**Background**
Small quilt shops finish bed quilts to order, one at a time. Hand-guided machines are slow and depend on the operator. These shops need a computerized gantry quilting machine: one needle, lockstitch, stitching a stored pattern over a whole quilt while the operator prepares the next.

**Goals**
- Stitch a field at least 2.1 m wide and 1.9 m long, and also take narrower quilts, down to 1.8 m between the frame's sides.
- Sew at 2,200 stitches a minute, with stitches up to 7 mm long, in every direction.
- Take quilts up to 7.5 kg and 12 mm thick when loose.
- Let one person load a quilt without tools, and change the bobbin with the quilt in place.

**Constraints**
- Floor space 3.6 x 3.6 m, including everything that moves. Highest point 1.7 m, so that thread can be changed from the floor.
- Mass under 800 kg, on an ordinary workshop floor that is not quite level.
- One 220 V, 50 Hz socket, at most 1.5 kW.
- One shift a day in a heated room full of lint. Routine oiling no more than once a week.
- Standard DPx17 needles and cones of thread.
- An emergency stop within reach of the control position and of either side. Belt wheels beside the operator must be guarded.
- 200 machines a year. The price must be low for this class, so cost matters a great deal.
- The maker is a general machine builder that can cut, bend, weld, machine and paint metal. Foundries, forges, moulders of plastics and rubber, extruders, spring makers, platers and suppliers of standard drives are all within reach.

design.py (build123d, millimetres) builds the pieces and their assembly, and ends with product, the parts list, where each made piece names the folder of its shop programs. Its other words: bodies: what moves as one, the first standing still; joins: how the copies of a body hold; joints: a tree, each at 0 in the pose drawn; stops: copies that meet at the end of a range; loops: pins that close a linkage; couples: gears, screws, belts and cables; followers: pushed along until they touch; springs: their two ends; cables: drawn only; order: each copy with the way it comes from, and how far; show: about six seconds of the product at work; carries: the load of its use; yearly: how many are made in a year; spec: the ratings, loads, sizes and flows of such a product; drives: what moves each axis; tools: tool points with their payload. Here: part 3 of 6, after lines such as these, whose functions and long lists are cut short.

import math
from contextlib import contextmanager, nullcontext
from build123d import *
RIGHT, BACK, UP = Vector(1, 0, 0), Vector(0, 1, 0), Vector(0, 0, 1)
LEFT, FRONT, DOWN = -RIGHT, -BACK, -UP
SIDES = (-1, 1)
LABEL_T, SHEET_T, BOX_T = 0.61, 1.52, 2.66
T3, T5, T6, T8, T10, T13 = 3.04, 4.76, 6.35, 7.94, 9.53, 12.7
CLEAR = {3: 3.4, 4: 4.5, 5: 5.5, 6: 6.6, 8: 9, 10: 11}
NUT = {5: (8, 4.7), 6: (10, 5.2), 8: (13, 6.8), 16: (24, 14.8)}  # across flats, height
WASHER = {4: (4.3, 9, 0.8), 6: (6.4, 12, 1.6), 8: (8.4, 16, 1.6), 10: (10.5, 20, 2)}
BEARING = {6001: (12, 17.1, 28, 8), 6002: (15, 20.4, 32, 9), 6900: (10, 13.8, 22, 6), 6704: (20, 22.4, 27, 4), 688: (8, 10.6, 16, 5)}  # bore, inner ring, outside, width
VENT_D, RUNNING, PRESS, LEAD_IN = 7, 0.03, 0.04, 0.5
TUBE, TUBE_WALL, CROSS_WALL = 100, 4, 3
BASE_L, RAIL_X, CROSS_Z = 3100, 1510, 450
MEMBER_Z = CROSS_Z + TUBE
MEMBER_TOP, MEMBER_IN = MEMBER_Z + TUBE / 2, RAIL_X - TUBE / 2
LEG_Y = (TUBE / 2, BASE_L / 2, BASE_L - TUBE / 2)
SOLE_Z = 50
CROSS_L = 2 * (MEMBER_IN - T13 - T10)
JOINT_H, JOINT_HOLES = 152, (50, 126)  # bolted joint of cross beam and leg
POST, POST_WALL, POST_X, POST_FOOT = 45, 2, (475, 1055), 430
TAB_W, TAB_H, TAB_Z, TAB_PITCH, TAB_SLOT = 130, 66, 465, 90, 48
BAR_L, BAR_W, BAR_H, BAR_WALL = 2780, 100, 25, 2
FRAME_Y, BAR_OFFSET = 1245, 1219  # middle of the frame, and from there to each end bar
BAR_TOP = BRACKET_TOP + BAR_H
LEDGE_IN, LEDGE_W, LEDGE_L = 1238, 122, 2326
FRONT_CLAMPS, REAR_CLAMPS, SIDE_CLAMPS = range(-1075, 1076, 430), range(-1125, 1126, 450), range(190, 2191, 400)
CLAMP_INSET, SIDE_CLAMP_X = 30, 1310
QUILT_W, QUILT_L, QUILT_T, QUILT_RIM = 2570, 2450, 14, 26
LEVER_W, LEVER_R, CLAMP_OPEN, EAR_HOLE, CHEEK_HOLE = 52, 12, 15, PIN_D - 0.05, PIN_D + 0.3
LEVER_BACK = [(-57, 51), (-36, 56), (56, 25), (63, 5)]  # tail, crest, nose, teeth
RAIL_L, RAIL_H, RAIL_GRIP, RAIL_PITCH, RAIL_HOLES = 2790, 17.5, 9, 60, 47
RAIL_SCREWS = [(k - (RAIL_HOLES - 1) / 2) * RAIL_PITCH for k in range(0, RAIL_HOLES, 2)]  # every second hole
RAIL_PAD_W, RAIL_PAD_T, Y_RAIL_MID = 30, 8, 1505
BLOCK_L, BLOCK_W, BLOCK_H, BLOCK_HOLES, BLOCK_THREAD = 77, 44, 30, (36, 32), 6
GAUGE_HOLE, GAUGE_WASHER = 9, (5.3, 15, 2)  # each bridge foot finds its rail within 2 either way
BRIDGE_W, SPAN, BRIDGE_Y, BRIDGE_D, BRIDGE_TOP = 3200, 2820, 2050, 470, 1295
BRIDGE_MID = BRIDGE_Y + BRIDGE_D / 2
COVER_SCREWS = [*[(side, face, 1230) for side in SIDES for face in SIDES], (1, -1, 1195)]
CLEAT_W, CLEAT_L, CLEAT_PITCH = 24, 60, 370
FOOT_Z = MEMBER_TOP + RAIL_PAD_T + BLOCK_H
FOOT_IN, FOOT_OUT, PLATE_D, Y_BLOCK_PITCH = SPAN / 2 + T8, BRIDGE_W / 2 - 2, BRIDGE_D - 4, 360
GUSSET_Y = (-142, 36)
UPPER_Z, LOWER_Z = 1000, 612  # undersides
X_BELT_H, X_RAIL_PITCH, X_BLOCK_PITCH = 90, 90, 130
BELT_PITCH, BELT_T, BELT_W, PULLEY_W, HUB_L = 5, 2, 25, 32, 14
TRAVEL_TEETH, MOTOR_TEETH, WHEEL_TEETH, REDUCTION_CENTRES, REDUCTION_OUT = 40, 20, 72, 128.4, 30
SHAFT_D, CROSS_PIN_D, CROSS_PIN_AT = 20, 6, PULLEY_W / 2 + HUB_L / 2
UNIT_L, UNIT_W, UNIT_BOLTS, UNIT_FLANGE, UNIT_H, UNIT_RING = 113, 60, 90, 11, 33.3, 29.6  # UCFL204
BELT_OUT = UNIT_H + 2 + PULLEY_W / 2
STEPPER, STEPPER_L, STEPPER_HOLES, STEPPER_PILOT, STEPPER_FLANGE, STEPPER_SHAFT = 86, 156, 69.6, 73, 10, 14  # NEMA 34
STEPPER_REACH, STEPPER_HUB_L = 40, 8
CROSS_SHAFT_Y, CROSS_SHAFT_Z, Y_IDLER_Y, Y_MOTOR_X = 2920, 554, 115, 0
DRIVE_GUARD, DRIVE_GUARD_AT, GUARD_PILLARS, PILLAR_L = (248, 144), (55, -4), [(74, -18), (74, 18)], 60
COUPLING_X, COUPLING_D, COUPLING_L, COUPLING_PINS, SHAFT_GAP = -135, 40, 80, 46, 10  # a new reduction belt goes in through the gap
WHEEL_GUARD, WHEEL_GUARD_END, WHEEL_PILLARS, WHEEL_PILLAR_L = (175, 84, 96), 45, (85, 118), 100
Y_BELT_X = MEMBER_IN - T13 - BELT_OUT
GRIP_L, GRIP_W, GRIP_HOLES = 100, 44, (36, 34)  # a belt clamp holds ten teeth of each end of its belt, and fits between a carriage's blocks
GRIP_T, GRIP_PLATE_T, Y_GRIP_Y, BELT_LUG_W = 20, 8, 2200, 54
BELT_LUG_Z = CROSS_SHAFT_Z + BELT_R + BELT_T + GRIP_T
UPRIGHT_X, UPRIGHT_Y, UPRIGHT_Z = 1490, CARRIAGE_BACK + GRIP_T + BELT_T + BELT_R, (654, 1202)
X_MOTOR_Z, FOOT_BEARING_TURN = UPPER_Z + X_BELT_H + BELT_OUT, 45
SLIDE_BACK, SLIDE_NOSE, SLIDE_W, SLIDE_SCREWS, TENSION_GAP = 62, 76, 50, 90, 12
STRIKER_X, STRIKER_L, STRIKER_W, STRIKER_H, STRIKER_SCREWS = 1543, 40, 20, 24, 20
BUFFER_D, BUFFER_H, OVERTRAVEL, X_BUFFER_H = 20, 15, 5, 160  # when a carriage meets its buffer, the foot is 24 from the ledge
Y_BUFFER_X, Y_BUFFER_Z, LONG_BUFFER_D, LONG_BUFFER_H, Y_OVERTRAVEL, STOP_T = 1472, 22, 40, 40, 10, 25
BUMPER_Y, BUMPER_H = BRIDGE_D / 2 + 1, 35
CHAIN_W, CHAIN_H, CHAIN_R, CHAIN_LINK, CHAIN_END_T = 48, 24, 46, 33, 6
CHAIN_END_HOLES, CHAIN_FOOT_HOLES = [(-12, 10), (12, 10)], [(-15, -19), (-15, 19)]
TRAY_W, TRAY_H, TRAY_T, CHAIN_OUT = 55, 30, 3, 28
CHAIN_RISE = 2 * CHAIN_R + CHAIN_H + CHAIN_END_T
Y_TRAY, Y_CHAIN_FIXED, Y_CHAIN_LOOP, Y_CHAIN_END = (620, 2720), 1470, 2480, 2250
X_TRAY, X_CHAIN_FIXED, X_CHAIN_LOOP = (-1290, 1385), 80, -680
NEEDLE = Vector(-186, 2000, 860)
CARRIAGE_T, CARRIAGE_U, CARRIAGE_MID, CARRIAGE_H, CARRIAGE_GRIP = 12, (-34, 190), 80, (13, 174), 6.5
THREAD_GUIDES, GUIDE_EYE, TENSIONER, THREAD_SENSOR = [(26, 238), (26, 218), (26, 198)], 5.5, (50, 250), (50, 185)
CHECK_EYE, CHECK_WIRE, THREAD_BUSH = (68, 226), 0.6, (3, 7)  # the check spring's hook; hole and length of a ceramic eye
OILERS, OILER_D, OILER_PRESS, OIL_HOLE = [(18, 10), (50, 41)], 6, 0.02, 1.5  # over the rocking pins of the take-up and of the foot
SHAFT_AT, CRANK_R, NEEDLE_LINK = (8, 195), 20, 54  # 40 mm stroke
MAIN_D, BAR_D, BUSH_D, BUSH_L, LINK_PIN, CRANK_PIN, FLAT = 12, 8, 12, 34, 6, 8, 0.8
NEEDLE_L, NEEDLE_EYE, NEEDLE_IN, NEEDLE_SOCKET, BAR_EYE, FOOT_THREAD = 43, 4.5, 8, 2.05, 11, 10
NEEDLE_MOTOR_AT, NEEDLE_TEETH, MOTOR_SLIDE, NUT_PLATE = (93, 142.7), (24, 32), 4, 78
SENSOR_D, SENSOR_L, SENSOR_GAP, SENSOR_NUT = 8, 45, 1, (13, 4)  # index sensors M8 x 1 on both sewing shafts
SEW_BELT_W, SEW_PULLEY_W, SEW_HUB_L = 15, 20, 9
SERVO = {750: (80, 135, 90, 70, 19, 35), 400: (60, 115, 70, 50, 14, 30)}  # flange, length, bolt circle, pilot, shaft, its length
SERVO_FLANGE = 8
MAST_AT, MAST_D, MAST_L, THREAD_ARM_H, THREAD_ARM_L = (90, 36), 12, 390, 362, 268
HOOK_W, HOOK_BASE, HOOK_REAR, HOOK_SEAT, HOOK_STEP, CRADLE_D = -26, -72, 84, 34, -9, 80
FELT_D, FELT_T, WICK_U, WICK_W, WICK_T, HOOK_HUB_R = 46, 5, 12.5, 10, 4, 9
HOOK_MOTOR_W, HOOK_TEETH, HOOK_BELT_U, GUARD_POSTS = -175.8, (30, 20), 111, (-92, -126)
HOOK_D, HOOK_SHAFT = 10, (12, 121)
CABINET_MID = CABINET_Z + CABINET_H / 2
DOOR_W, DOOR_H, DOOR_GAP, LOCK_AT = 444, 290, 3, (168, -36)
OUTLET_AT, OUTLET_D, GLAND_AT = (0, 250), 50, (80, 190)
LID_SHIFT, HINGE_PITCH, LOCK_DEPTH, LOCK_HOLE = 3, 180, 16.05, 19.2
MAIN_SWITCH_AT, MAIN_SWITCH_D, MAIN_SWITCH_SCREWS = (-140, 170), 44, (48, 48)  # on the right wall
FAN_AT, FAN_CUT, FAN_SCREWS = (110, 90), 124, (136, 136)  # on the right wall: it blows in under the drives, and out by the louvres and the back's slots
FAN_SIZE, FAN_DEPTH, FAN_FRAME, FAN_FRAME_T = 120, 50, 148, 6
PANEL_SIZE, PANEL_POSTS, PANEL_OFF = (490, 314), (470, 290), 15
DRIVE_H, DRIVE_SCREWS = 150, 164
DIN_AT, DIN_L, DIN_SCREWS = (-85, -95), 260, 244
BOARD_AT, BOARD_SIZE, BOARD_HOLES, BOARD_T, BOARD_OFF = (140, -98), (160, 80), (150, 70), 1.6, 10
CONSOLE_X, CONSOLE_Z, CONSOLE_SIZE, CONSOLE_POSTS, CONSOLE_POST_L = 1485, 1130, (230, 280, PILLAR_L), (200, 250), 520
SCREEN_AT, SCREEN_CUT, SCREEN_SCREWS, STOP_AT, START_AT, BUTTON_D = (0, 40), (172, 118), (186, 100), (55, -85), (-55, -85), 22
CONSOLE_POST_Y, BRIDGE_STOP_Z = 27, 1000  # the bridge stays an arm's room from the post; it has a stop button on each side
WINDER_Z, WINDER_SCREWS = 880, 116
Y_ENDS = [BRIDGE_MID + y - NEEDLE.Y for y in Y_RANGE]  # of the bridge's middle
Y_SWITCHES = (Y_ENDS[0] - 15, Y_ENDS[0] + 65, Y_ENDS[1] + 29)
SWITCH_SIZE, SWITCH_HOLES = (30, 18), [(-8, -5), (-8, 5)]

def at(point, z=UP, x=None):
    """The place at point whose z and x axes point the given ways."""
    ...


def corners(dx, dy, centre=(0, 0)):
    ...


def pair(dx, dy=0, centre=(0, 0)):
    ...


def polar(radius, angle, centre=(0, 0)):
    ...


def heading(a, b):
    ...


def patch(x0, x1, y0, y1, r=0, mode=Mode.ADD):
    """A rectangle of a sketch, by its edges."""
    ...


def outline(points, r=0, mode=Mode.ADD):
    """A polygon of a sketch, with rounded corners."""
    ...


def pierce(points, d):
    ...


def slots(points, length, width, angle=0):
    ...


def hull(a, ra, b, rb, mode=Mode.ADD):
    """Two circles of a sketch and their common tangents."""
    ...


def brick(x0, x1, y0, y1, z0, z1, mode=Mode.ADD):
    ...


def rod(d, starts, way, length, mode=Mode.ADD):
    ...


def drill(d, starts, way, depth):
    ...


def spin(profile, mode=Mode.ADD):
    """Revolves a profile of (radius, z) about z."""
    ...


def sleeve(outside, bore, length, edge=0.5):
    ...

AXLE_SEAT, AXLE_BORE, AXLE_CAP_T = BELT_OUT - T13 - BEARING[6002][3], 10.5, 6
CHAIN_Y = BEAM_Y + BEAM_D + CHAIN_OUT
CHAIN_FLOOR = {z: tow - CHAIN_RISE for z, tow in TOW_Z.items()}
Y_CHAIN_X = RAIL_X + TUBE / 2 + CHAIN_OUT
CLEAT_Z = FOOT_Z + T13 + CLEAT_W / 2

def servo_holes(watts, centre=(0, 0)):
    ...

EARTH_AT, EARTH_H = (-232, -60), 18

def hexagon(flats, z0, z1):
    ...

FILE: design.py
def buffer(d, height, m, stud):
    with BuildPart() as p:
        spin([(0, -stud), (m / 2, -stud), (m / 2, 0), (d / 2, 0), (d / 2 - 1, height), (0, height)])
    return p.part


def make_buffer():
    return buffer(BUFFER_D, BUFFER_H, 6, 7)


def make_long_buffer():
    return buffer(LONG_BUFFER_D, LONG_BUFFER_H, 8, 12)


def pillar(flats, m, length):
    with BuildPart() as p:
        hexagon(flats, 0, length)
        drill(m, [(0, 0, 0)], UP, length)
    return p.part


def make_panel_pillar():
    return pillar(8, 5, PANEL_OFF)


def make_long_pillar():
    return pillar(8, 5, PILLAR_L)


def make_guard_pillar():
    with BuildPart() as p:
        hexagon(10, 0, WHEEL_PILLAR_L)
        rod(5, [(0, 0, 0)], DOWN, 8)
        drill(5, [(0, 0, WHEEL_PILLAR_L)], DOWN, 10)
    return p.part


def make_board_pillar():
    with BuildPart() as p:
        hexagon(5.5, 0, BOARD_OFF)
        rod(3, [(0, 0, 0)], DOWN, 5)
        drill(3, [(0, 0, BOARD_OFF)], DOWN, 8)
    return p.part


# Guides, belts and motors


def rail_section(play):
    half = [(10 + play, 0), (10 + play, 5), (7 + play, 8), (7 + play, 10), (10 + play, 13 - play), (10 + play, 16), (8.5, RAIL_H + play)]
    return half + [(-y, z) for y, z in reversed(half)]


def make_profile_rail():
    holes = [(k - (RAIL_HOLES - 1) / 2) * RAIL_PITCH for k in range(RAIL_HOLES)]
    with BuildPart() as p:
        with BuildSketch(Plane.YZ):
            outline(rail_section(0))
        extrude(amount=RAIL_L / 2, both=True)
        drill(6, [(x, 0, 0) for x in holes], UP, RAIL_GRIP)
        drill(9.5, [(x, 0, RAIL_GRIP) for x in holes], UP, RAIL_H)
    return p.part


def make_rail_block():
    with BuildPart() as p:
        brick(-25, 25, -BLOCK_W / 2, BLOCK_W / 2, 4.6, BLOCK_H)
        brick(-BLOCK_L / 2, BLOCK_L / 2, 0.5 - BLOCK_W / 2, BLOCK_W / 2 - 0.5, 4.6, BLOCK_H - 0.6)  # end caps with wipers
        with BuildSketch(Plane.YZ):
            outline(rail_section(0.04))
        extrude(amount=BLOCK_L, both=True, mode=Mode.SUBTRACT)
        drill(5, [(x, y, BLOCK_H) for x, y in corners(*BLOCK_HOLES)], DOWN, BLOCK_THREAD)
    return p.part


def make_bearing_housing():
    with BuildPart() as p:
        with BuildSketch():
            for end in pair(UNIT_BOLTS):
                hull((0, 0), UNIT_W / 2, end, (UNIT_L - UNIT_BOLTS) / 2)
            pierce(pair(UNIT_BOLTS), 12)
        extrude(amount=UNIT_FLANGE)
        spin([(0, UNIT_FLANGE), (UNIT_W / 2 - 1, UNIT_FLANGE), (UNIT_W / 2 - 2, 24), (0, 24)])
        drill(UNIT_RING + 0.1, [(0, 0, 0)], UP, 24)
        drill(36.1, [(0, 0, 9.95)], UP, 10.1)
    return p.part


def make_bearing_insert():
    with BuildPart() as p:
        rod(UNIT_RING, [(0, 0, 2.3)], UP, UNIT_H - 2.3)
        rod(36, [(0, 0, 10)], UP, 10)
        drill(SHAFT_D, [(0, 0, 0)], UP, UNIT_H)
        drill(5, [(0, 0, UNIT_H - 4.5)], BACK, UNIT_RING / 2)
    return p.part


def tip_radius(teeth):
    return teeth * BELT_PITCH / (2 * math.pi) - 0.57


def pulley(teeth, bore, width, hub_d, hub_l, pinned=False, key=0, flange=1.5):
    """An HTD 5M pulley about its belt's middle, hub toward +z, with a cross pin's hole or a set screw along x."""
    r, half = tip_radius(teeth), width / 2
    with BuildPart() as p:
        with BuildSketch():
            Circle(r)
            with PolarLocations(r - 0.6, teeth):
                Circle(1.55, mode=Mode.SUBTRACT)
        extrude(amount=half - flange, both=True)
        if flange:
            rod(2 * r + 5.5, [(0, 0, -half), (0, 0, half - flange)], UP, flange)
        rod(hub_d, [(0, 0, half)], UP, hub_l)
        drill(bore, [(0, 0, -half)], UP, width + hub_l)
        if pinned:
            drill(CROSS_PIN_D, [(-hub_d / 2, 0, half + hub_l / 2)], RIGHT, hub_d)
        else:
            drill(5, [(0, 0, half + hub_l / 2)], RIGHT, hub_d / 2)
        if key:
            brick(-bore / 2 - 0.45 * key, 0, -key / 2, key / 2, -half, half + hub_l, Mode.SUBTRACT)
    return p.part


def make_travel_pulley():
    return pulley(TRAVEL_TEETH, SHAFT_D, PULLEY_W, 40, HUB_L, pinned=True)


def make_reduction_pulley():
    return pulley(WHEEL_TEETH, SHAFT_D, PULLEY_W, 40, HUB_L, pinned=True, flange=0)


def make_stepper_pulley():
    return pulley(MOTOR_TEETH, STEPPER_SHAFT, PULLEY_W, 26, STEPPER_HUB_L, key=5)


def make_needle_motor_pulley():
    return pulley(NEEDLE_TEETH[0], SERVO[750][4], SEW_PULLEY_W, 31, SEW_HUB_L, key=6)


def make_main_pulley():
    return pulley(NEEDLE_TEETH[1], MAIN_D, SEW_PULLEY_W, 24, SEW_HUB_L, flange=0)


def make_hook_motor_pulley():
    return pulley(HOOK_TEETH[0], SERVO[400][4], SEW_PULLEY_W, 26, SEW_HUB_L, key=5)


def make_hook_pulley():
    return pulley(HOOK_TEETH[1], HOOK_D, SEW_PULLEY_W, 22, SEW_HUB_L, flange=0)


def belt(first, second, centres, width):
    """The back of a toothed belt round pulleys of so many teeth, at the origin and along x; its teeth are left off"""
    with BuildPart() as p:
        with BuildSketch():
            hull((0, 0), tip_radius(first) + BELT_T, (centres, 0), tip_radius(second) + BELT_T)
            hull((0, 0), tip_radius(first), (centres, 0), tip_radius(second), Mode.SUBTRACT)
        extrude(amount=width / 2, both=True)
    return p.part

def make_bridge_belt():
    return belt(TRAVEL_TEETH, TRAVEL_TEETH, CROSS_SHAFT_Y - Y_IDLER_Y, BELT_W)


def make_carriage_belt():
    return belt(TRAVEL_TEETH, TRAVEL_TEETH, 2 * UPRIGHT_X, BELT_W)


def make_reduction_belt():
    return belt(WHEEL_TEETH, MOTOR_TEETH, REDUCTION_CENTRES, BELT_W)


def make_needle_belt():
    return belt(*NEEDLE_TEETH, math.dist(NEEDLE_MOTOR_AT, SHAFT_AT), SEW_BELT_W)


def make_hook_belt():
    return belt(*HOOK_TEETH, HOOK_W - HOOK_MOTOR_W, SEW_BELT_W)


def make_belt_clamp():
    with BuildPart() as p:
        with BuildSketch():
            Rectangle(GRIP_L, GRIP_W)
            pierce(corners(*GRIP_HOLES), 5)
        extrude(amount=-GRIP_PLATE_T - BELT_T)
        brick(-GRIP_L, GRIP_L, -BELT_W / 2 - 0.5, BELT_W / 2 + 0.5, -BELT_T, 0, Mode.SUBTRACT)
    return p.part


def motor_case(size, length, holes, hole_d, flange, pilot, shaft):
    """The mounting face is z = 0 and the body lies toward +z."""
    with BuildPart() as p:
        with BuildSketch():
            RectangleRounded(size, size, 5)
            pierce(holes, hole_d)
        extrude(amount=length)
        with BuildSketch(Plane.XY.offset(flange)):
            with Locations(*[(x + math.copysign(4, x), y + math.copysign(4, y)) for x, y in holes]):
                RectangleRounded(20, 20, 6)
        extrude(amount=length, mode=Mode.SUBTRACT)
        rod(pilot, [(0, 0, 0)], DOWN, 2.5)
        drill(shaft + 0.1, [(0, 0, -2.5)], UP, 14.5)
        drill(0.55 * size + 0.6, [(0, 0, 11.9)], UP, 0.55 * length + 0.2)
    return p.part


def motor_rotor(size, length, shaft, reach, key):
    with BuildPart() as p:
        rod(0.55 * size, [(0, 0, 12)], UP, 0.55 * length)
        rod(shaft, [(0, 0, 12)], DOWN, reach + 12)
        brick(-shaft / 2 - 0.4 * key, 0, -key / 2, key / 2, 1 - reach, -8)
    return p.part


def make_stepper_motor():
    return motor_case(STEPPER, STEPPER_L, corners(STEPPER_HOLES, STEPPER_HOLES), CLEAR[6], STEPPER_FLANGE, STEPPER_PILOT, STEPPER_SHAFT)


def make_stepper_rotor():
    return motor_rotor(STEPPER, STEPPER_L, STEPPER_SHAFT, STEPPER_REACH, 5)


def servo_case(watts):
    size, length, _, pilot, shaft, _ = SERVO[watts]
    with BuildPart() as p:
        add(motor_case(size, length, servo_holes(watts), CLEAR[5], SERVO_FLANGE, pilot, shaft))
        for z in (length - 48, length - 18):  # keyed plugs for power and encoder
            brick(size / 2, size / 2 + 14, -10, 10, z - 9, z + 9)
    return p.part


def make_needle_motor():
    return servo_case(750)


def make_needle_motor_rotor():
    return motor_rotor(*SERVO[750][:2], *SERVO[750][4:], 6)


def make_hook_motor():
    return servo_case(400)


def make_hook_motor_rotor():
    return motor_rotor(*SERVO[400][:2], *SERVO[400][4:], 5)


def drag_chain(lower, upper):
    """The fixed end is at the origin; the lower run goes along x, turns up and comes back. Its loop rolls with the travel, but is drawn rigid"""
    middle = CHAIN_R + CHAIN_H / 2
    with BuildPart() as p:
        for wall, width, mode in ((0, CHAIN_W, Mode.ADD), (3, CHAIN_W - 10, Mode.SUBTRACT)):
            with BuildSketch(Plane.XZ):
                hull((-CHAIN_R, middle), middle - wall, (lower, middle), middle - wall)
                hull((-CHAIN_R, middle), middle - CHAIN_H + wall, (lower, middle), middle - CHAIN_H + wall, Mode.SUBTRACT)
                patch(-3 * middle, 0, -1, middle, mode=Mode.SUBTRACT)
                patch(-3 * middle, lower - upper, middle, 3 * middle, mode=Mode.SUBTRACT)
            extrude(amount=width / 2, both=True, mode=mode)
        with BuildSketch():  # openings between the links' cross bars
            with Locations(*[(x, 0) for x in range(int(lower) - 15, 20, -CHAIN_LINK)]):
                Rectangle(18, CHAIN_W - 10)
        extrude(amount=2 * middle, mode=Mode.SUBTRACT)
        with BuildSketch():
            patch(-28, 0, -CHAIN_W / 2, CHAIN_W / 2)
            pierce(CHAIN_FOOT_HOLES, CLEAR[5])
        extrude(amount=3)
    return p.part


X_CHAIN_END = NEEDLE.X + CARRIAGE_MID


def make_bridge_drag_chain():
    return drag_chain(Y_CHAIN_LOOP - Y_CHAIN_FIXED, Y_CHAIN_LOOP - Y_CHAIN_END + 20)


def make_carriage_drag_chain():
    return drag_chain(X_CHAIN_FIXED - X_CHAIN_LOOP, X_CHAIN_END - X_CHAIN_LOOP + 20)


def make_chain_end():
    with BuildPart() as p:
        with BuildSketch():
            Rectangle(40, CHAIN_W)
            pierce(CHAIN_END_HOLES, 5)
        extrude(amount=-CHAIN_END_T)
    return p.part


# Sewing parts


def make_needle():
    with BuildPart() as p:
        spin([(0, 0), (1, 0), (1, -14), (0.65, -17), (0.65, 4 - NEEDLE_L), (0.05, -NEEDLE_L), (0, -NEEDLE_L)])
        drill(0.6, [(-1, 0, NEEDLE_EYE - NEEDLE_L)], RIGHT, 2)
    return p.part


HOOK_SCREW_ANGLES = (90, 210, 330)


def make_rotary_hook():
    """About z, with the needle's axis at z = 0; the point passes 0.1 from the blade. Its needle guard is left off"""
    with BuildPart() as p:
        spin([(18, 0.75), (21, 0.75), (21, 9), (16, 12), (HOOK_HUB_R, 12), (HOOK_HUB_R, 26), (5, 26), (5, 11.5), (0, 11.5), (0, 8.1), (18, 8.1), (18, 6.1), (19.1, 6.1), (19.1, 3.9), (18, 3.9)])
        with BuildSketch():  # the throat ahead of the point
            outline([polar(14, 200), polar(26, 205), polar(26, 245), polar(14, 285)])
        extrude(amount=3.5, mode=Mode.SUBTRACT)
        for angle in HOOK_SCREW_ANGLES:
            drill(4, [(0, 0, 19)], Vector(*polar(1, angle)), HOOK_HUB_R)
        drill(1.2, [(*polar(10, 30), 12.8)], Vector(*polar(6, 30), -5).normalized(), 8.5)  # oil hole to the race
    return p.part


def make_bobbin_basket():
    with BuildPart() as p:
        spin([(0, -15), (1.5, -15), (1.5, -3), (14, -3), (14, -15), (19, -15), (19, -1.5), (17.9, -1.5), (17.9, 4), (19, 4), (19, 6), (17.9, 6), (17.9, 8), (0, 8)])
        brick(-3, 3, 7, 20, -1.6, 1.6, Mode.SUBTRACT)  # the needle's way
        brick(-2.4, 2.4, 16.2, 20, -15, -11, Mode.SUBTRACT)  # notch for the finger, 0.9 clear on each side
    return p.part


def make_bobbin_case():
    with BuildPart() as p:
        spin([(1.5, -15), (13.9, -15), (13.9, -3), (13.2, -3), (13.2, -14), (2.9, -14), (2.9, -3), (1.5, -3)])
        brick(-4, 4, -12, 12, -16, -15)  # latch
    return p.part


def make_bobbin():
    with BuildPart() as p:
        spin([(3, -13.9), (13, -13.9), (13, -13.2), (11.5, -13.2), (11.5, -3.8), (13, -3.8), (13, -3.1), (3, -3.1)])
    return p.part


def make_thread_tensioner():
    with BuildPart() as p:
        spin([(0, -4.5), (2, -4.5), (2, 0), (9, 0), (9, 3), (12, 4), (3, 5), (3, 6), (12, 7), (6, 8), (6, 17), (10, 17), (9, 27), (0, 27)])
    return p.part


def make_check_spring():
    """Wound round the tensioner's barrel, 0.3 N at its hook; it takes up the thread's slack. Its coils are drawn as one sleeve"""
    reach = math.dist(TENSIONER, CHECK_EYE)
    with BuildPart() as p:
        spin([(9, 0.2), (9.8, 0.2), (9.8, 2.8), (9, 2.8)])
        with BuildLine() as wire:
            FilletPolyline((9.4, 0, 1.5), (reach, 0, 1.5), (reach, 0, 8), (reach, 4, 8), radius=1.2)
        with BuildSketch(Plane(wire.line @ 0, z_dir=wire.line % 0)):
            Circle(CHECK_WIRE / 2)
        sweep()
    return p.part


def make_thread_bush():
    r, half = THREAD_BUSH[0] / 2 - 0.025, THREAD_BUSH[1] / 2
    with BuildPart() as p:
        spin([(r, -half), (r, half), (0.75, half), (0.75, -half)])
        fillet(p.edges().filter_by(GeomType.CIRCLE).group_by(SortBy.RADIUS)[0], 0.6)
    return p.part


def make_ball_oiler():
    with BuildPart() as p:
        spin([(0, -5), ((OILER_D + OILER_PRESS) / 2, -5), ((OILER_D + OILER_PRESS) / 2, 0), (1.5, 0), (1.2, -0.8), (0, -0.4)])
    return p.part


def make_thread_sensor():
    with BuildPart() as p:
        spin([(0, -4.5), (2, -4.5), (2, 0), (9, 0), (9, 4), (5, 5), (5, 6), (8, 7), (8, 9), (0, 9)])
    return p.part


def make_thread_guide():
    with BuildPart() as p:
        spin([(0, -4.5), (2, -4.5), (2, 0), (4, 0), (4, 8), (3, 9), (0, 9)])
        drill(2.5, [(0, -4, GUIDE_EYE)], BACK, 8)
    return p.part


def make_thread_eyelet():
    with BuildPart() as p:
        spin([(0.8, 0), (1.5, 0), (1.5, -6), (3.5, -6), (3.5, -10), (0.8, -10)])
    return p.part


def make_mast_cap():
    with BuildPart() as p:
        spin([(0, 0), (MAST_D / 2 - PRESS, 0), (MAST_D / 2 - PRESS, -13), (9, -13), (9, 3), (8, 4), (0, 4)])
    return p.part


CONE_H = 102


def make_thread_cone():
    with BuildPart() as p:
        spin([(26, 0), (38, 0), (40, 8), (34, CONE_H - 5), (30, CONE_H), (5.2, CONE_H), (5.2, 70)])
    return p.part


def make_bobbin_winder():
    with BuildPart() as p:
        with BuildSketch():
            RectangleRounded(36, WINDER_SCREWS + 14, 5)
            pierce(pair(0, WINDER_SCREWS), CLEAR[4])
        extrude(amount=3)
        with BuildSketch():
            RectangleRounded(62, 100, 8)
        extrude(amount=46, taper=2)
        rod(22, [(0, 24, 46)], UP, 4)  # spindle
        rod(6, [(0, 24, 50)], UP, 16)
        brick(13, 17, 10, 38, 46, 60)  # stops it when the bobbin is full
        rod(16, [(0, -26, 46)], UP, 12)  # tension discs
    return p.part


def make_work_lamp():
    """Magnetic base on z = 0, gooseneck and LED head; y is up."""
    with BuildPart() as p:
        spin([(0, 0), (15, 0), (15, 7), (6, 12), (0, 12)])
        with BuildLine() as neck:
            FilletPolyline((0, 0, 10), (0, -2, 88), (0, -14, 122), radius=40)
        with BuildSketch(Plane(neck.line @ 0, z_dir=neck.line % 0)):
            Circle(4)
        sweep()
        rod(14, [(0, -13, 119)], Vector(0, -12, 34).normalized(), 28)
    return p.part


CLAMP_ROWS = {
    "front": [at((x, FRAME_Y - BAR_OFFSET - CLAMP_INSET, BAR_TOP)) for x in FRONT_CLAMPS],
    "rear": [at((x, FRAME_Y + BAR_OFFSET + CLAMP_INSET, BAR_TOP), UP, LEFT) for x in REAR_CLAMPS],
    **{s: [at((s * SIDE_CLAMP_X, y, BAR_TOP), UP, BACK * s) for y in SIDE_CLAMPS] for s in SIDES},
}
CLAMP_PLACES = [place for row in CLAMP_ROWS.values() for place in row]
QUILT_AT = Pos(0, FRAME_Y, NEEDLE.Z)


def make_quilt():
    """The work: its rim lies on the bars under the clamps, and its field sags onto the needle plate."""
    sag, free_w, free_l = BAR_TOP - NEEDLE.Z, 2 * LEDGE_IN, 2 * BAR_OFFSET - BAR_W
    with BuildPart() as p:
        for z, less in ((0, 24), (sag, 2)):
            with BuildSketch(Plane.XY.offset(z)):
                RectangleRounded(free_w - less, free_l - less, 30)
        loft(ruled=True)
        with BuildSketch(Plane.XY.offset(sag)):
            RectangleRounded(QUILT_W, QUILT_L, 40)
        extrude(amount=QUILT_RIM)
        fillet(p.edges().group_by(Axis.Z)[-1], QUILT_RIM - 6)
        for z, less in ((QUILT_T, 130), (sag + QUILT_RIM, -30)):
            with BuildSketch(Plane.XY.offset(z)):
                RectangleRounded(free_w - less, free_l - less, 30)
        loft(ruled=True, mode=Mode.SUBTRACT)
        with BuildSketch(Plane.XY.offset(QUILT_T - 4)):  # seams
            with Locations((0, -770), (0, 770)):
                Ellipse(174, 286)
                Ellipse(168, 278, mode=Mode.SUBTRACT)
            with Locations(*corners(1360, 1700)):
                Ellipse(300, 200)
                Ellipse(294, 192, mode=Mode.SUBTRACT)
            Ellipse(174, 440)
            Ellipse(168, 432, mode=Mode.SUBTRACT)
        extrude(amount=5, mode=Mode.SUBTRACT)
        for less in (170, 350):
            with BuildSketch(Plane.XY.offset(QUILT_T - 4)):
                RectangleRounded(free_w - less, free_l - 110 - less / 5, 60)
                RectangleRounded(free_w - less - 12, free_l - 122 - less / 5, 54, mode=Mode.SUBTRACT)
            extrude(amount=5, mode=Mode.SUBTRACT)
        with Locations(*[QUILT_AT.inverse() * place * Pos(0, 40, LEVER_BACK[-1][1]) for place in CLAMP_PLACES]):  # pressed flat under the clamps
            Box(LEVER_W + 2, 50, QUILT_RIM, align=(Align.CENTER, Align.CENTER, Align.MIN), mode=Mode.SUBTRACT)
    return p.part


# Electrical parts and cabinet fittings


def make_proximity_switch():
    with BuildPart() as p:
        with BuildSketch():
            RectangleRounded(*SWITCH_SIZE, 1.5)
            pierce(SWITCH_HOLES, CLEAR[3])
        extrude(amount=10)
        drill(6.2, [(x, y, 4) for x, y in SWITCH_HOLES], UP, 6)
    return p.part


def make_index_sensor():
    """Its face is z = 0."""
    return sleeve(SENSOR_D, 0, SENSOR_L)


def make_sensor_nut():
    return pillar(SENSOR_NUT[0], SENSOR_D, SENSOR_NUT[1])


def make_main_switch():
    with BuildPart() as p:
        with BuildSketch():
            RectangleRounded(64, 64, 5)
        extrude(amount=9)
        spin([(0, 9), (26, 9), (24, 18), (0, 18)])
        with BuildSketch(Plane.XY.offset(18)):
            SlotOverall(46, 12)
        extrude(amount=16, taper=3)
        rod(MAIN_SWITCH_D, [(0, 0, 0)], DOWN, 50)
        drill(4, corners(*MAIN_SWITCH_SCREWS), UP, 7.5)
    return p.part


def make_filter_fan():
    """Its grille lies on z = 0, with filter mat and fan behind the wall; the blades are left off"""
    with BuildPart() as p:
        with BuildSketch():
            RectangleRounded(FAN_FRAME, FAN_FRAME, 4)
            pierce(corners(*FAN_SCREWS), CLEAR[4])
            slots([(0, y) for y in range(-50, 51, 10)], FAN_SIZE - 10, 6)
        extrude(amount=FAN_FRAME_T)
        with BuildSketch():
            RectangleRounded(FAN_SIZE, FAN_SIZE, 5)
        extrude(amount=-FAN_DEPTH)
        with BuildSketch(Plane.XY.offset(-FAN_DEPTH)):
            Circle(FAN_SIZE / 2 - 3)
            Circle(22, mode=Mode.SUBTRACT)
        extrude(amount=38, mode=Mode.SUBTRACT)
    return p.part


def panel_unit(width, depth, fins):
    """A drive or supply on its two-screw flange, with a terminal strip on its front."""
    with BuildPart() as p:
        with BuildSketch():
            Rectangle(width, DRIVE_SCREWS + 12)
            pierce(pair(0, DRIVE_SCREWS), CLEAR[4])
        extrude(amount=3)
        brick(-width / 2, width / 2, -DRIVE_H / 2, DRIVE_H / 2, 3, depth)
        for k in range(fins):
            brick(width / 2 - 14, width / 2, -DRIVE_H / 2, DRIVE_H / 2, 12 + 10 * k, 18 + 10 * k, Mode.SUBTRACT)
        brick(-18, -4, -65, 65, depth, depth + 12)
    return p.part


def make_stepper_drive():
    return panel_unit(57, 97, 8)


def make_servo_drive():
    return panel_unit(55, 135, 8)


def make_motion_controller():
    return panel_unit(110, 45, 0)


def make_stepper_supply():
    return panel_unit(56, 125, 0)


def make_din_rail():
    with BuildPart() as p:
        with BuildSketch(Plane.YZ):
            outline([(-17.5, 7.5), (-17.5, 6.5), (-13.5, 6.5), (-13.5, 0), (13.5, 0), (13.5, 6.5), (17.5, 6.5), (17.5, 7.5), (12.5, 7.5), (12.5, 1), (-12.5, 1), (-12.5, 7.5)])
        extrude(amount=DIN_L / 2, both=True)
        drill(CLEAR[4], [(x, 0, 0) for x, _ in pair(DIN_SCREWS)], UP, 1)
    return p.part


def din_unit(width, depth):
    """A device that clips on a 35 mm top-hat rail."""
    with BuildPart() as p:
        with BuildSketch(Plane.YZ):
            outline([(-42, 3), (42, 3), (42, depth - 20), (22, depth - 20), (22, depth), (-22, depth), (-22, depth - 20), (-42, depth - 20)])
            patch(-17.5, 17.5, 6.5, 7.5, mode=Mode.SUBTRACT)
            patch(-16, 16, 3, 6.5, mode=Mode.SUBTRACT)
        extrude(amount=width / 2, both=True)
    return p.part


DIN_UNITS = {"Main breaker": (-96, 36, 76), "Mains filter": (-52, 45, 70), "Drive contactor": (-3, 45, 86), "Safety relay": (35, 22.5, 110), "Control supply": (72, 40, 100)}  # place, width, depth


def make_main_breaker():
    return din_unit(*DIN_UNITS["Main breaker"][1:])


def make_mains_filter():
    return din_unit(*DIN_UNITS["Mains filter"][1:])


def make_drive_contactor():
    return din_unit(*DIN_UNITS["Drive contactor"][1:])


def make_safety_relay():
    return din_unit(*DIN_UNITS["Safety relay"][1:])


def make_control_supply():
    return din_unit(*DIN_UNITS["Control supply"][1:])


def make_mains_plug():
    with BuildPart() as p:
        with BuildSketch(Plane.YZ):
            RectangleRounded(34, 28, 8)
        extrude(amount=36)
        for y, z in ((-7, -4), (7, -4), (0, 6)):
            brick(36, 54, y - 0.75, y + 0.75, z - 3, z + 3)
    return p.part


def make_earth_stud():
    with BuildPart() as p:
        rod(5, [(0, 0, -6)], UP, EARTH_H + 6)
        hexagon(10, 0, 8)
    return p.part


def make_weld_stud():
    with BuildPart() as p:
        spin([(0, 0), (5, 0), (5, 3), (2.5, 3), (2.5, EARTH_H), (0, EARTH_H)])
        hexagon(NUT[5][0], 5, 5 + NUT[5][1])
    return p.part


def grommet(hole, wall):
    r = hole / 2
    with BuildPart() as p:
        spin([(r - 2, -2), (r + 3, -2), (r + 3, 0), (r, 0), (r, wall), (r + 3, wall), (r + 3, wall + 2), (r - 2, wall + 2)])
    return p.part


def make_bridge_grommet():
    return grommet(40, T8)


def make_console_grommet():
    return grommet(30, T3)


def make_cable_gland():
    with BuildPart() as p:
        spin([(0, -8), (8, -8), (8, 0), (10, 0), (10, 18), (7, 24), (0, 24)])
        hexagon(22, 0, 4)
        drill(8.2, [(0, 0, -8)], UP, 32)
    return p.part


def make_gland_nut():
    return pillar(22, 16, 4)


def make_outlet_gland():
    """Its slit rubber insert, which grips each cable, is left off"""
    r = OUTLET_D / 2
    with BuildPart() as p:
        spin([(0, -10), (r, -10), (r, 0), (r + 3, 0), (r + 3, 17), (r - 1, 22), (0, 22)])
        hexagon(60, 0, 6)
        drill(OUTLET_D - 6, [(0, 0, -10)], UP, 32)
    return p.part


def make_outlet_nut():
    return pillar(60, OUTLET_D, 6)


def make_lock_body():
    with BuildPart() as p:
        spin([(6.05, -4), (14, -4), (17, 0), (9.5, 0), (9.5, 16), (6.05, 16)])
    return p.part


def make_lock_nut():
    return pillar(24, 19, 4)


def make_lock_plug():
    with BuildPart() as p:
        spin([(0, -6), (8, -6), (8, -4.05), (6, -4.05), (6, 16.05), (0, 16.05)])
        brick(-1, 1, -4, 4, -6, 0, Mode.SUBTRACT)  # keyway
        brick(-3, 3, -3, 3, 16, 18.3)
        drill(4, [(0, 0, 18.3)], DOWN, 10)
    return p.part


def make_lock_cam():
    reach = DOOR_W / 2 - LOCK_AT[0]
    with BuildPart() as p:
        with BuildSketch(Plane.XY.offset(LOCK_DEPTH)):
            patch(-9, reach + 14, -8, 8, 4)
            Rectangle(6, 6, mode=Mode.SUBTRACT)
        extrude(amount=2.45)
    return p.part


HINGE_D = 10


def make_hinge_pin_half():
    with BuildPart() as p:
        spin([(0, -30), (HINGE_D / 2, -25), (HINGE_D / 2, 0), (3, 0), (3, 16), (0, 16)])
        brick(1.5, 9, 2, HINGE_D / 2 + 1, -25, 0)
    return p.part


def make_hinge_socket_half():
    with BuildPart() as p:
        spin([(0, 30), (HINGE_D / 2, 25), (HINGE_D / 2, 0), (0, 0)])
        brick(-12, -1.5, 2, HINGE_D / 2 + 1, 0, 25)
        drill(6.1, [(0, 0, 0)], UP, 17)
    return p.part


def make_touch_panel():
    with BuildPart() as p:
        with BuildSketch():
            RectangleRounded(200, 146, 5)
        extrude(amount=-8)
        brick(-77, 77, -43, 43, -8, -7, Mode.SUBTRACT)
        brick(-SCREEN_CUT[0] / 2, SCREEN_CUT[0] / 2, -SCREEN_CUT[1] / 2, SCREEN_CUT[1] / 2, 0, 32)
        drill(4, [(x, y, 0) for x, y in corners(*SCREEN_SCREWS)], DOWN, 7.2)
    return p.part


def panel_button(cap_d, height):
    with BuildPart() as p:
        spin([(0, -height), (cap_d / 2 - 4, -height), (cap_d / 2, 4 - height), (cap_d / 2, 8 - height), (14, 9 - height), (14, 0), (BUTTON_D / 2, 0), (BUTTON_D / 2, 14), (10, 14), (10, 36), (0, 36)])
    return p.part


def make_emergency_stop_button():
    return panel_button(40, 30)


def make_start_button():
    return panel_button(24, 13)


def make_button_nut():
    return pillar(28, BUTTON_D, 5)


# The copies, in the order in which they go together. Set screws, and all screws on the bridge and the carriages, go in with medium thread lock.
# Weldments are welded, milled and coated before their feet, plugs, rivet nuts and switchgear go in

PLACES, JOINS, STEPS, BODIES, CARRIER = {}, [], [[]], {"frame": []}, ["frame"]


@contextmanager
def on(body):
    """What is put inside moves with that body."""
    CARRIER.append(body)
    yield
    CARRIER.pop()


def way_in(way, travel):
    if isinstance(way, str):
        return {"in_place": way}
    if isinstance(way, list):
        return {"path": way}
    if isinstance(way, dict):
        return way
    return {"from": [round(c, 6) for c in way], "travel": travel} if STEPS[-1] else {}


@contextmanager
def aside(name, way=UP, travel=200):
    """What is put inside is built on the bench first, and then comes in from that way."""
    STEPS.append([])
    yield
    steps = STEPS.pop()
    STEPS[-1] += [{"group": name, "steps": steps}, {"put": ["@" + name], **way_in(way, travel)}]


def copy_of(piece, place, body=None):
    PLACES.setdefault(piece, []).append(place)
    name = f"{piece}-{len(PLACES[piece])}"
    BODIES.setdefault(body or CARRIER[-1], []).append(name)
    return name


def along(place, way=UP):
    """A direction of that place, in the product's frame."""
    return (place * Pos(way)).position - place.position


def put(piece, places, way=None, travel=60, **joins):
    """Copies that come from one way (the first one's own z, if none is given), joined to the copies named."""
    many = places if isinstance(places, list) else [places]
    names = [copy_of(piece, place) for place in many]
    STEPS[-1].append({"put": names, **way_in(along(many[0]) if way is None else way, travel)})
    for kind, others in joins.items():
        JOINS.extend([name, other, kind] for name in names for other in ([others] if isinstance(others, str) else others))
    return names if isinstance(places, list) else names[0]


def unit(fixed, moving, body, place, way=None, travel=60, moving_place=None):
    """A bought unit's fixed part, and its moving part on another body."""
    names = [copy_of(fixed, place), copy_of(moving, place if moving_place is None else moving_place, body)]
    STEPS[-1].append({"put": names, **way_in(along(place) if way is None else way, travel)})
    return names


def screws(m, length, places, kind="Cap screw", washer=False, travel=None):
    if washer:
        put(f"Washer M{m}", places, travel=8)
        places = [place * Pos(0, 0, WASHER[m][2]) for place in places]
    return put(f"{kind} M{m}x{length}", places, travel=travel or length + 3)


def set_screw(m, length, place, radius, way=RIGHT):
    """Its tip bears at that radius from the place's origin."""
    return screws(m, length, [place * at(way * (radius + length), way)], "Set screw")[0]


def spots(place, points, z=0, way=UP):
    return [place * at((x, y, z), way) for x, y in points]


def across(side, x, t, y, z):
    """A plate square to X, from x outward on that side; its own x runs back and its y up."""
    return at((x if side > 0 else -x - t, y, z), RIGHT, BACK)


def level(side, x, y, z, t):
    """A level plate whose own x runs outward and whose y runs back; on the left it lies face down."""
    return at((side * x, y, z if side > 0 else z + t), UP * side, RIGHT * side)


def sew(u, v, w):
    return NEEDLE + Vector(u, v, w)


def facing(v, point=(0, 0), toward=None):
    """A place in the head that faces the front, with its x from point toward another."""
    x = polar(1, heading(point, toward) if toward else 0)
    return at(sew(point[0], v, point[1]), FRONT, Vector(x[0], 0, x[1]))


HOOK = at(NEEDLE, UP, BACK)


def hookwise(u, w=0, sense=1):
    """A place in the hook unit whose z runs back along its shafts, or forward."""
    return HOOK * at((u, 0, w), RIGHT * sense, BACK * sense)


def tension_lug(base, plate):
    put("Tension lug", base * at((SLIDE_NOSE + TENSION_GAP, 0, 0), RIGHT, BACK), along(base), 25, weld=plate)


def idler(name, base, way, guarded=False):
    """A belt's return wheel on its tensioning slide."""
    width = BEARING[6002][3]
    with aside(name + " unit", way, 150):
        put("Idler slide", base)
        axle = put("Idler axle", base * Pos(0, 0, T13))
        with aside(name + " wheel", along(base), 50):
            with on(name):
                wheel = put("Idler wheel", base * Pos(0, 0, BELT_OUT))
            for z in (BELT_OUT - width, BELT_OUT):
                inner, outer = unit("Bearing 6002 inner ring", "Bearing 6002 outer ring", name, base * Pos(0, 0, z), travel=35)
                JOINS.extend([[outer, wheel, "press"], [inner, axle, "press"]])
        put("Axle cap", base * Pos(0, 0, BELT_OUT + width))
        top = base * Pos(0, 0, BELT_OUT + width + AXLE_CAP_T)
        if guarded:
            for piece, t in (("Washer M10", WASHER[10][2]), ("Washer M10", WASHER[10][2]), ("Idler guard", SHEET_T)):
                top *= Pos(0, 0, t)
                put(piece, top * Rot(180, 0, 0), along(base))
        screws(10, 70 if guarded else 65, [top])
    screws(8, 25, spots(base, pair(SLIDE_SCREWS), T13), washer=True)
    screws(6, 30, [base * at((SLIDE_NOSE + TENSION_GAP + T8, 0, T13 / 2), RIGHT)])
    return wheel


def pinned_pulley(piece, place, way, travel, shaft):
    wheel = put(piece, place, way, travel)
    put("Cross pin", place * at((-20, 0, CROSS_PIN_AT), RIGHT), travel=45, press=[wheel, shaft])
    return wheel


def flange_bearing(place, body, way, travel):
    unit("Bearing housing", "Bearing insert", body, place, way, travel)
    with on(body):
        set_screw(5, 5, place * Pos(0, 0, UNIT_H - 4.5), SHAFT_D / 2, BACK)


def stepper(base, rotor):
    """A travel motor with its pulley and belt, beside the bearing at base. The pulley is set on the bench, and passes through the plate."""
    place = base * Pos(REDUCTION_CENTRES, 0, 0)
    with aside(rotor + " in its motor, with the pulley", along(place), 60):
        motor = unit("Stepper motor", "Stepper rotor", rotor, place)
        with on(rotor):
            seat = place * Pos(0, 0, -REDUCTION_OUT)
            wheel = put("Stepper pulley", seat, along(place, DOWN), STEPPER_REACH)
            set_screw(5, 5, seat * Pos(0, 0, (PULLEY_W + STEPPER_HUB_L) / 2), STEPPER_SHAFT / 2)
    screws(6, 30, spots(place, corners(STEPPER_HOLES, STEPPER_HOLES), STEPPER_FLANGE), travel=STEPPER_L + 30)
    put("Washer M6", spots(place, corners(STEPPER_HOLES, STEPPER_HOLES), -T10, DOWN), travel=15)
    put("Nut M6", spots(place, corners(STEPPER_HOLES, STEPPER_HOLES), -T10 - WASHER[6][2], DOWN), travel=15)
    return motor, wheel, put("Reduction belt", base * Pos(0, 0, -REDUCTION_OUT), "threaded")  # it slips over the big wheel, which has no flanges


def switch(place, way=UP):
    put("Switch shim", place, way, 50)
    put("Proximity switch", place * Pos(0, 0, SHEET_T), way, 50)
    screws(3, 10, spots(place, SWITCH_HOLES, SHEET_T + 4))


def index_sensor(place, wall):
    """Screwed in until its face is at place, and locked against a wall so far behind."""
    put("Index sensor", place, travel=SENSOR_L)
    put("Sensor nut", place * Pos(0, 0, wall), travel=SENSOR_L)
    return (place * Pos(0, 0, SENSOR_L)).position


def chain_foot(place):
    screws(5, 12, spots(place, CHAIN_FOOT_HOLES, 3), "Button screw")
    put("Nut M5", spots(place, CHAIN_FOOT_HOLES, -TRAY_T, DOWN), travel=10)


EARTHED = {}


def earth_stud(name, place, steel):
    put("Weld stud", place, travel=20, weld=steel)
    EARTHED[name] = (place * Pos(0, 0, EARTH_H)).position


HAND = {-1: "left", 1: "right"}
HALF_TURN = Pos(0, BASE_L, 0) * Rot(0, 0, 180)
Y_IDLER = {s: at((s * (MEMBER_IN - T13), Y_IDLER_Y, CROSS_SHAFT_Z), LEFT * s, FRONT) for s in SIDES}
Y_BEARING = {s: at((s * (MEMBER_IN - T13), CROSS_SHAFT_Y, CROSS_SHAFT_Z), LEFT * s, FRONT * s) for s in SIDES}
Y_DRIVE = at((Y_MOTOR_X, CROSS_SHAFT_Y, CROSS_SHAFT_Z), RIGHT, BACK)
X_DRIVE = at((UPRIGHT_X, UPRIGHT_Y, X_MOTOR_Z), DOWN, FRONT)
X_BEARING = at((UPRIGHT_X, UPRIGHT_Y, FOOT_Z + T13), UP, Vector(*polar(1, FOOT_BEARING_TURN)))
X_IDLER = {z: at((-UPRIGHT_X, UPRIGHT_Y, z + X_BELT_H - BELT_OUT), UP, LEFT) for z in (LOWER_Z, UPPER_Z)}
CONSOLE_Y = CONSOLE_POST_Y - POST / 2 - T3
CONSOLE = at((CONSOLE_X, CONSOLE_Y, CONSOLE_Z), BACK, LEFT)
Y_CHAIN_Z = FOOT_Z - CHAIN_RISE


def side_frame(s):
    with aside(HAND[s] + " side frame", RIGHT * s):
        member = put(HAND[s].capitalize() + " side member", at((s * RAIL_X, BASE_L / 2, MEMBER_Z), UP, BACK))
        for y in LEG_Y:
            leg = put("Leg", at((s * RAIL_X, y, SOLE_Z + T13), RIGHT, UP), DOWN, weld=member)
            put("Sole plate", at((s * RAIL_X, y, SOLE_Z)), DOWN, weld=leg)
            if y != BASE_L / 2:
                put("Leg pad", across(s, MEMBER_IN - T13, T13, y, CROSS_Z), LEFT * s, weld=[leg, member])
            if s > 0 and y == LEG_Y[0]:
                earth_stud("frame", at((RAIL_X, TUBE, CABINET_MID), BACK), leg)
        tension_lug(Y_IDLER[s], put("Idler pad", Y_IDLER[s] * Pos(0, 0, -T13), weld=member))
        put("Bearing pad", Y_BEARING[s] * Pos(0, 0, -T13), weld=member)
        stops = [at((s * Y_BUFFER_X, y + e * (BUMPER_Y + Y_OVERTRAVEL + LONG_BUFFER_H + STOP_T), MEMBER_TOP + Y_BUFFER_Z), FRONT * e, RIGHT * e) for e, y in zip(SIDES, Y_ENDS)]
        put("Stop block", stops, UP, weld=member)
        if s > 0:
            put("Side tray", at((RAIL_X + TUBE / 2, Y_CHAIN_FIXED, Y_CHAIN_Z - TRAY_T), UP, FRONT), RIGHT, weld=member)
            stand = put("Console post", at((RAIL_X, CONSOLE_POST_Y, MEMBER_TOP), RIGHT, UP), UP, weld=member)
            put("Console back", CONSOLE, FRONT, weld=stand)
        for y in LEG_Y:
            with aside(f"{HAND[s]} levelling foot at {y:.0f}", DOWN, 70):
                put("Levelling foot", at((s * RAIL_X, y, 0)))
                put("Nut M16", at((s * RAIL_X, y, SOLE_Z - NUT[16][1])), travel=70)
        for stop in stops:
            put("Long buffer", stop * Pos(0, 0, STOP_T), travel=15)
        for y, way in ((0, FRONT), (BASE_L, BACK)):
            put("Base plug", at((s * RAIL_X, y, MEMBER_Z), way), press=member)
    return member


def cross_beam(name, turn):
    with aside(name + " cross beam", RIGHT):
        beam = put("Cross beam", turn * at((0, TUBE / 2, CROSS_Z)))
        for s in SIDES:
            put("Cross flange", turn * across(s, CROSS_L / 2, T10, TUBE / 2, CROSS_Z), along(turn, RIGHT * s), weld=beam)
            for pad, x in zip(("Inner pad", "Outer pad"), POST_X):
                put(pad, turn * at((s * x, 0 if s > 0 else -T8, TAB_Z), FRONT * s, RIGHT * s), along(turn, FRONT), weld=beam)
        if name == "rear":
            put("Bridge motor plate", Y_DRIVE * Pos(0, 0, -T10), UP, weld=beam)


def rail(seat, tube, name=None, blocks=()):
    """The first rail of a pair is set to a straight edge, and the second from the first with a dial gauge. Between buffers it goes in with its blocks."""
    put("Rail pad", seat, glue=tube)
    place = seat * Pos(0, 0, RAIL_PAD_T)
    with aside(name, along(seat), 60) if blocks else nullcontext():
        put("Profile rail", place)
        for x in blocks:
            with on("bridge"):
                put("Rail block", place * Pos(x, 0, 0), along(seat, RIGHT), RAIL_L / 2 + BLOCK_L - x)
    screws(5, 25, spots(place, [(x, 0) for x in RAIL_SCREWS], RAIL_GRIP))


# Base, rails and the bridge's drive
member = {-1: side_frame(-1)}
cross_beam("front", Location())
cross_beam("rear", HALF_TURN)
member[1] = side_frame(1)
for s in SIDES:
    screws(10, 20, [at((s * CROSS_L / 2, y, z), LEFT * s) for middle in LEG_Y[::2] for y, z in corners(*JOINT_HOLES, (middle, CROSS_Z))])
for s in SIDES:
    rail(at((s * RAIL_X, Y_RAIL_MID, MEMBER_TOP), UP, BACK), member[s], HAND[s] + " rail unit", [BRIDGE_MID - Y_RAIL_MID + e * Y_BLOCK_PITCH / 2 for e in SIDES])
for y in Y_SWITCHES:
    switch(at((STRIKER_X, y, MEMBER_TOP), UP, FRONT), RIGHT)

with aside("cross shaft unit", UP, 150):
    with on("cross shaft"):
        shaft = put("Cross shaft", at((0, CROSS_SHAFT_Y, CROSS_SHAFT_Z)))
        y_wheel = pinned_pulley("Reduction pulley", Y_DRIVE * at((0, 0, -REDUCTION_OUT), DOWN), LEFT, 150, shaft)
        coupling = put("Shaft coupling", at((COUPLING_X - COUPLING_L / 2, CROSS_SHAFT_Y, CROSS_SHAFT_Z), RIGHT, UP), LEFT)
        halves = {-1: put("Shaft extension", at((0, CROSS_SHAFT_Y, CROSS_SHAFT_Z)), LEFT), 1: shaft}
        for s in SIDES:
            put("Cross pin", at((COUPLING_X + s * COUPLING_PINS / 2, CROSS_SHAFT_Y - COUPLING_D / 2, CROSS_SHAFT_Z), BACK), travel=45, press=[coupling, halves[s]])
    flange_bearing(Y_DRIVE, "cross shaft", RIGHT, 1500)
    with on("cross shaft"):
        y_pulley = {s: pinned_pulley("Travel pulley", Y_BEARING[s] * Pos(0, 0, BELT_OUT), RIGHT * s, 100, halves[s]) for s in SIDES}
    for s in SIDES:
        flange_bearing(Y_BEARING[s], "cross shaft", RIGHT * s, 50)
for place in (*Y_BEARING.values(), Y_DRIVE):
    screws(10, 25, spots(place, pair(UNIT_BOLTS), UNIT_FLANGE), washer=True)
y_motor, y_pinion, y_reduction = stepper(Y_DRIVE, "bridge rotor")
put("Long pillar", spots(Y_DRIVE, GUARD_PILLARS, -T10, DOWN))
screws(5, 16, spots(Y_DRIVE, GUARD_PILLARS))
put("Drive guard", Y_DRIVE * Pos(*DRIVE_GUARD_AT, -T10 - PILLAR_L - SHEET_T), UP, 160)
screws(5, 8, spots(Y_DRIVE, GUARD_PILLARS, -T10 - PILLAR_L - SHEET_T, DOWN), "Button screw")
y_idler = {s: idler(HAND[s] + " idler", Y_IDLER[s], LEFT * s, guarded=True) for s in SIDES}
y_belt = {s: put("Bridge belt", at((s * Y_BELT_X, Y_IDLER_Y, CROSS_SHAFT_Z), RIGHT, BACK), "threaded") for s in SIDES}  # its ends meet in the clamp
for s in SIDES:
    pillars = [at((s * MEMBER_IN, CROSS_SHAFT_Y - a, CROSS_SHAFT_Z), LEFT * s) for a in WHEEL_PILLARS]
    put("Guard pillar", pillars, travel=12)
    middle = (s * (MEMBER_IN - WHEEL_PILLAR_L - SHEET_T), CROSS_SHAFT_Y + WHEEL_GUARD_END - WHEEL_GUARD[0] / 2, CROSS_SHAFT_Z)
    put("Wheel guard", at(middle, RIGHT * s, FRONT), [[-110 * s, 0, 0], [0, -70, 0]])
    screws(5, 8, [place * Pos(0, 0, WHEEL_PILLAR_L + SHEET_T) for place in pillars], "Button screw")

# The bridge's two ends
Y_CHAIN = at((Y_CHAIN_X, Y_CHAIN_FIXED, Y_CHAIN_Z), UP, BACK)
Y_TOW = at((Y_CHAIN_X, Y_CHAIN_END, FOOT_Z), UP, BACK)
unit("Bridge drag chain", "Chain end", "bridge", Y_CHAIN, moving_place=Y_TOW)
chain_foot(Y_CHAIN)
y_grip, side_plate = {}, {}
with on("bridge"):
    for s in SIDES:
        grip = at((s * Y_BELT_X, Y_GRIP_Y, BELT_LUG_Z - GRIP_T), UP, BACK)
        with aside(HAND[s] + " bridge end"):
            plate = side_plate[s] = put("Side plate", across(s, SPAN / 2, T8, BRIDGE_MID, FOOT_Z))
            foot = put("Bridge foot", level(s, RAIL_X, BRIDGE_MID, FOOT_Z, T13), RIGHT * s, weld=plate)
            put("Gusset", [at((s * FOOT_IN, BRIDGE_MID + y + s * T8 / 2, FOOT_Z + T13), FRONT * s, RIGHT * s) for y in GUSSET_Y], UP, weld=[plate, foot])
            put("Bumper plate", [at((s * Y_BUFFER_X, BRIDGE_MID + e * (BUMPER_Y - T10 / 2) + s * T10 / 2, FOOT_Z), FRONT * s, RIGHT * s) for e in SIDES], DOWN, weld=[plate, foot])
            put("Crown plate", level(s, SPAN / 2, BRIDGE_MID, BRIDGE_TOP - SHEET_T - T10, T10), UP, weld=plate)
            put("Belt lug", grip * Pos(0, 0, GRIP_T), DOWN, weld=plate)
            cleats = [at((s * (SPAN - CLEAT_L) / 2, BRIDGE_MID + e * (PLATE_D / 2 - T6 + 0.4), z), BACK * e, UP) for side, e, z in COVER_SCREWS if side == s]
            put("Cover cleat", cleats, LEFT * s, weld=plate)
            put("Cover cleat", [at((s * (BRIDGE_W / 2 - SHEET_T - T6), y, CLEAT_Z), RIGHT * s, UP) for _, y in pair(0, CLEAT_PITCH, (0, BRIDGE_MID))], UP, weld=foot)
            if s > 0:
                put("Motor shelf", X_DRIVE * Rot(180, 0, 0), RIGHT, weld=plate)
                earth_stud("bridge", at((FOOT_IN, CHAIN_Y, NEEDLE.Z), RIGHT), plate)
            else:
                tension_lug(X_IDLER[LOWER_Z], foot)
                tension_lug(X_IDLER[UPPER_Z], put("Idler shelf", X_IDLER[UPPER_Z] * Pos(0, 0, -T13), LEFT, weld=plate))
        for e in SIDES:
            seats = [at((x, y, FOOT_Z + T13)) for x, y in corners(*BLOCK_HOLES[::-1], (s * RAIL_X, BRIDGE_MID + e * Y_BLOCK_PITCH / 2))]
            put("Gauge washer", seats, [[0, 0, 5], [0, 100 * e, 0]])
            put("Cap screw M5x20", [seat * Pos(0, 0, GAUGE_WASHER[2]) for seat in seats], [[0, 0, 25], [0, 100 * e, 0]])  # drawn tight once the beams are in
        put("Belt block", grip, LEFT * s)
        y_grip[s] = put("Belt clamp", grip, [[0, 0, -5], [-80 * s, 0, 0]])
        put("Cap screw M5x40", spots(grip, corners(*GRIP_HOLES), GRIP_T + T10), [[0, 0, 43], [-120 * s, 0, 0]])
    screws(5, 18, spots(Y_TOW, CHAIN_END_HOLES, T13))
    put("Striker", at((STRIKER_X, BRIDGE_MID, FOOT_Z - STRIKER_H), RIGHT, UP), FRONT, 300)
    screws(5, 25, [at((STRIKER_X, y, FOOT_Z + T13)) for _, y in pair(0, STRIKER_SCREWS, (0, BRIDGE_MID))])

# Beams, and the carriages' drive
CARRIAGE = {LOWER_Z: "hook carriage", UPPER_Z: "head carriage"}
LEVEL = {LOWER_Z: "lower", UPPER_Z: "upper"}
X_CHAIN = {z: at((X_CHAIN_FIXED, CHAIN_Y, CHAIN_FLOOR[z]), UP, LEFT) for z in LEVEL}
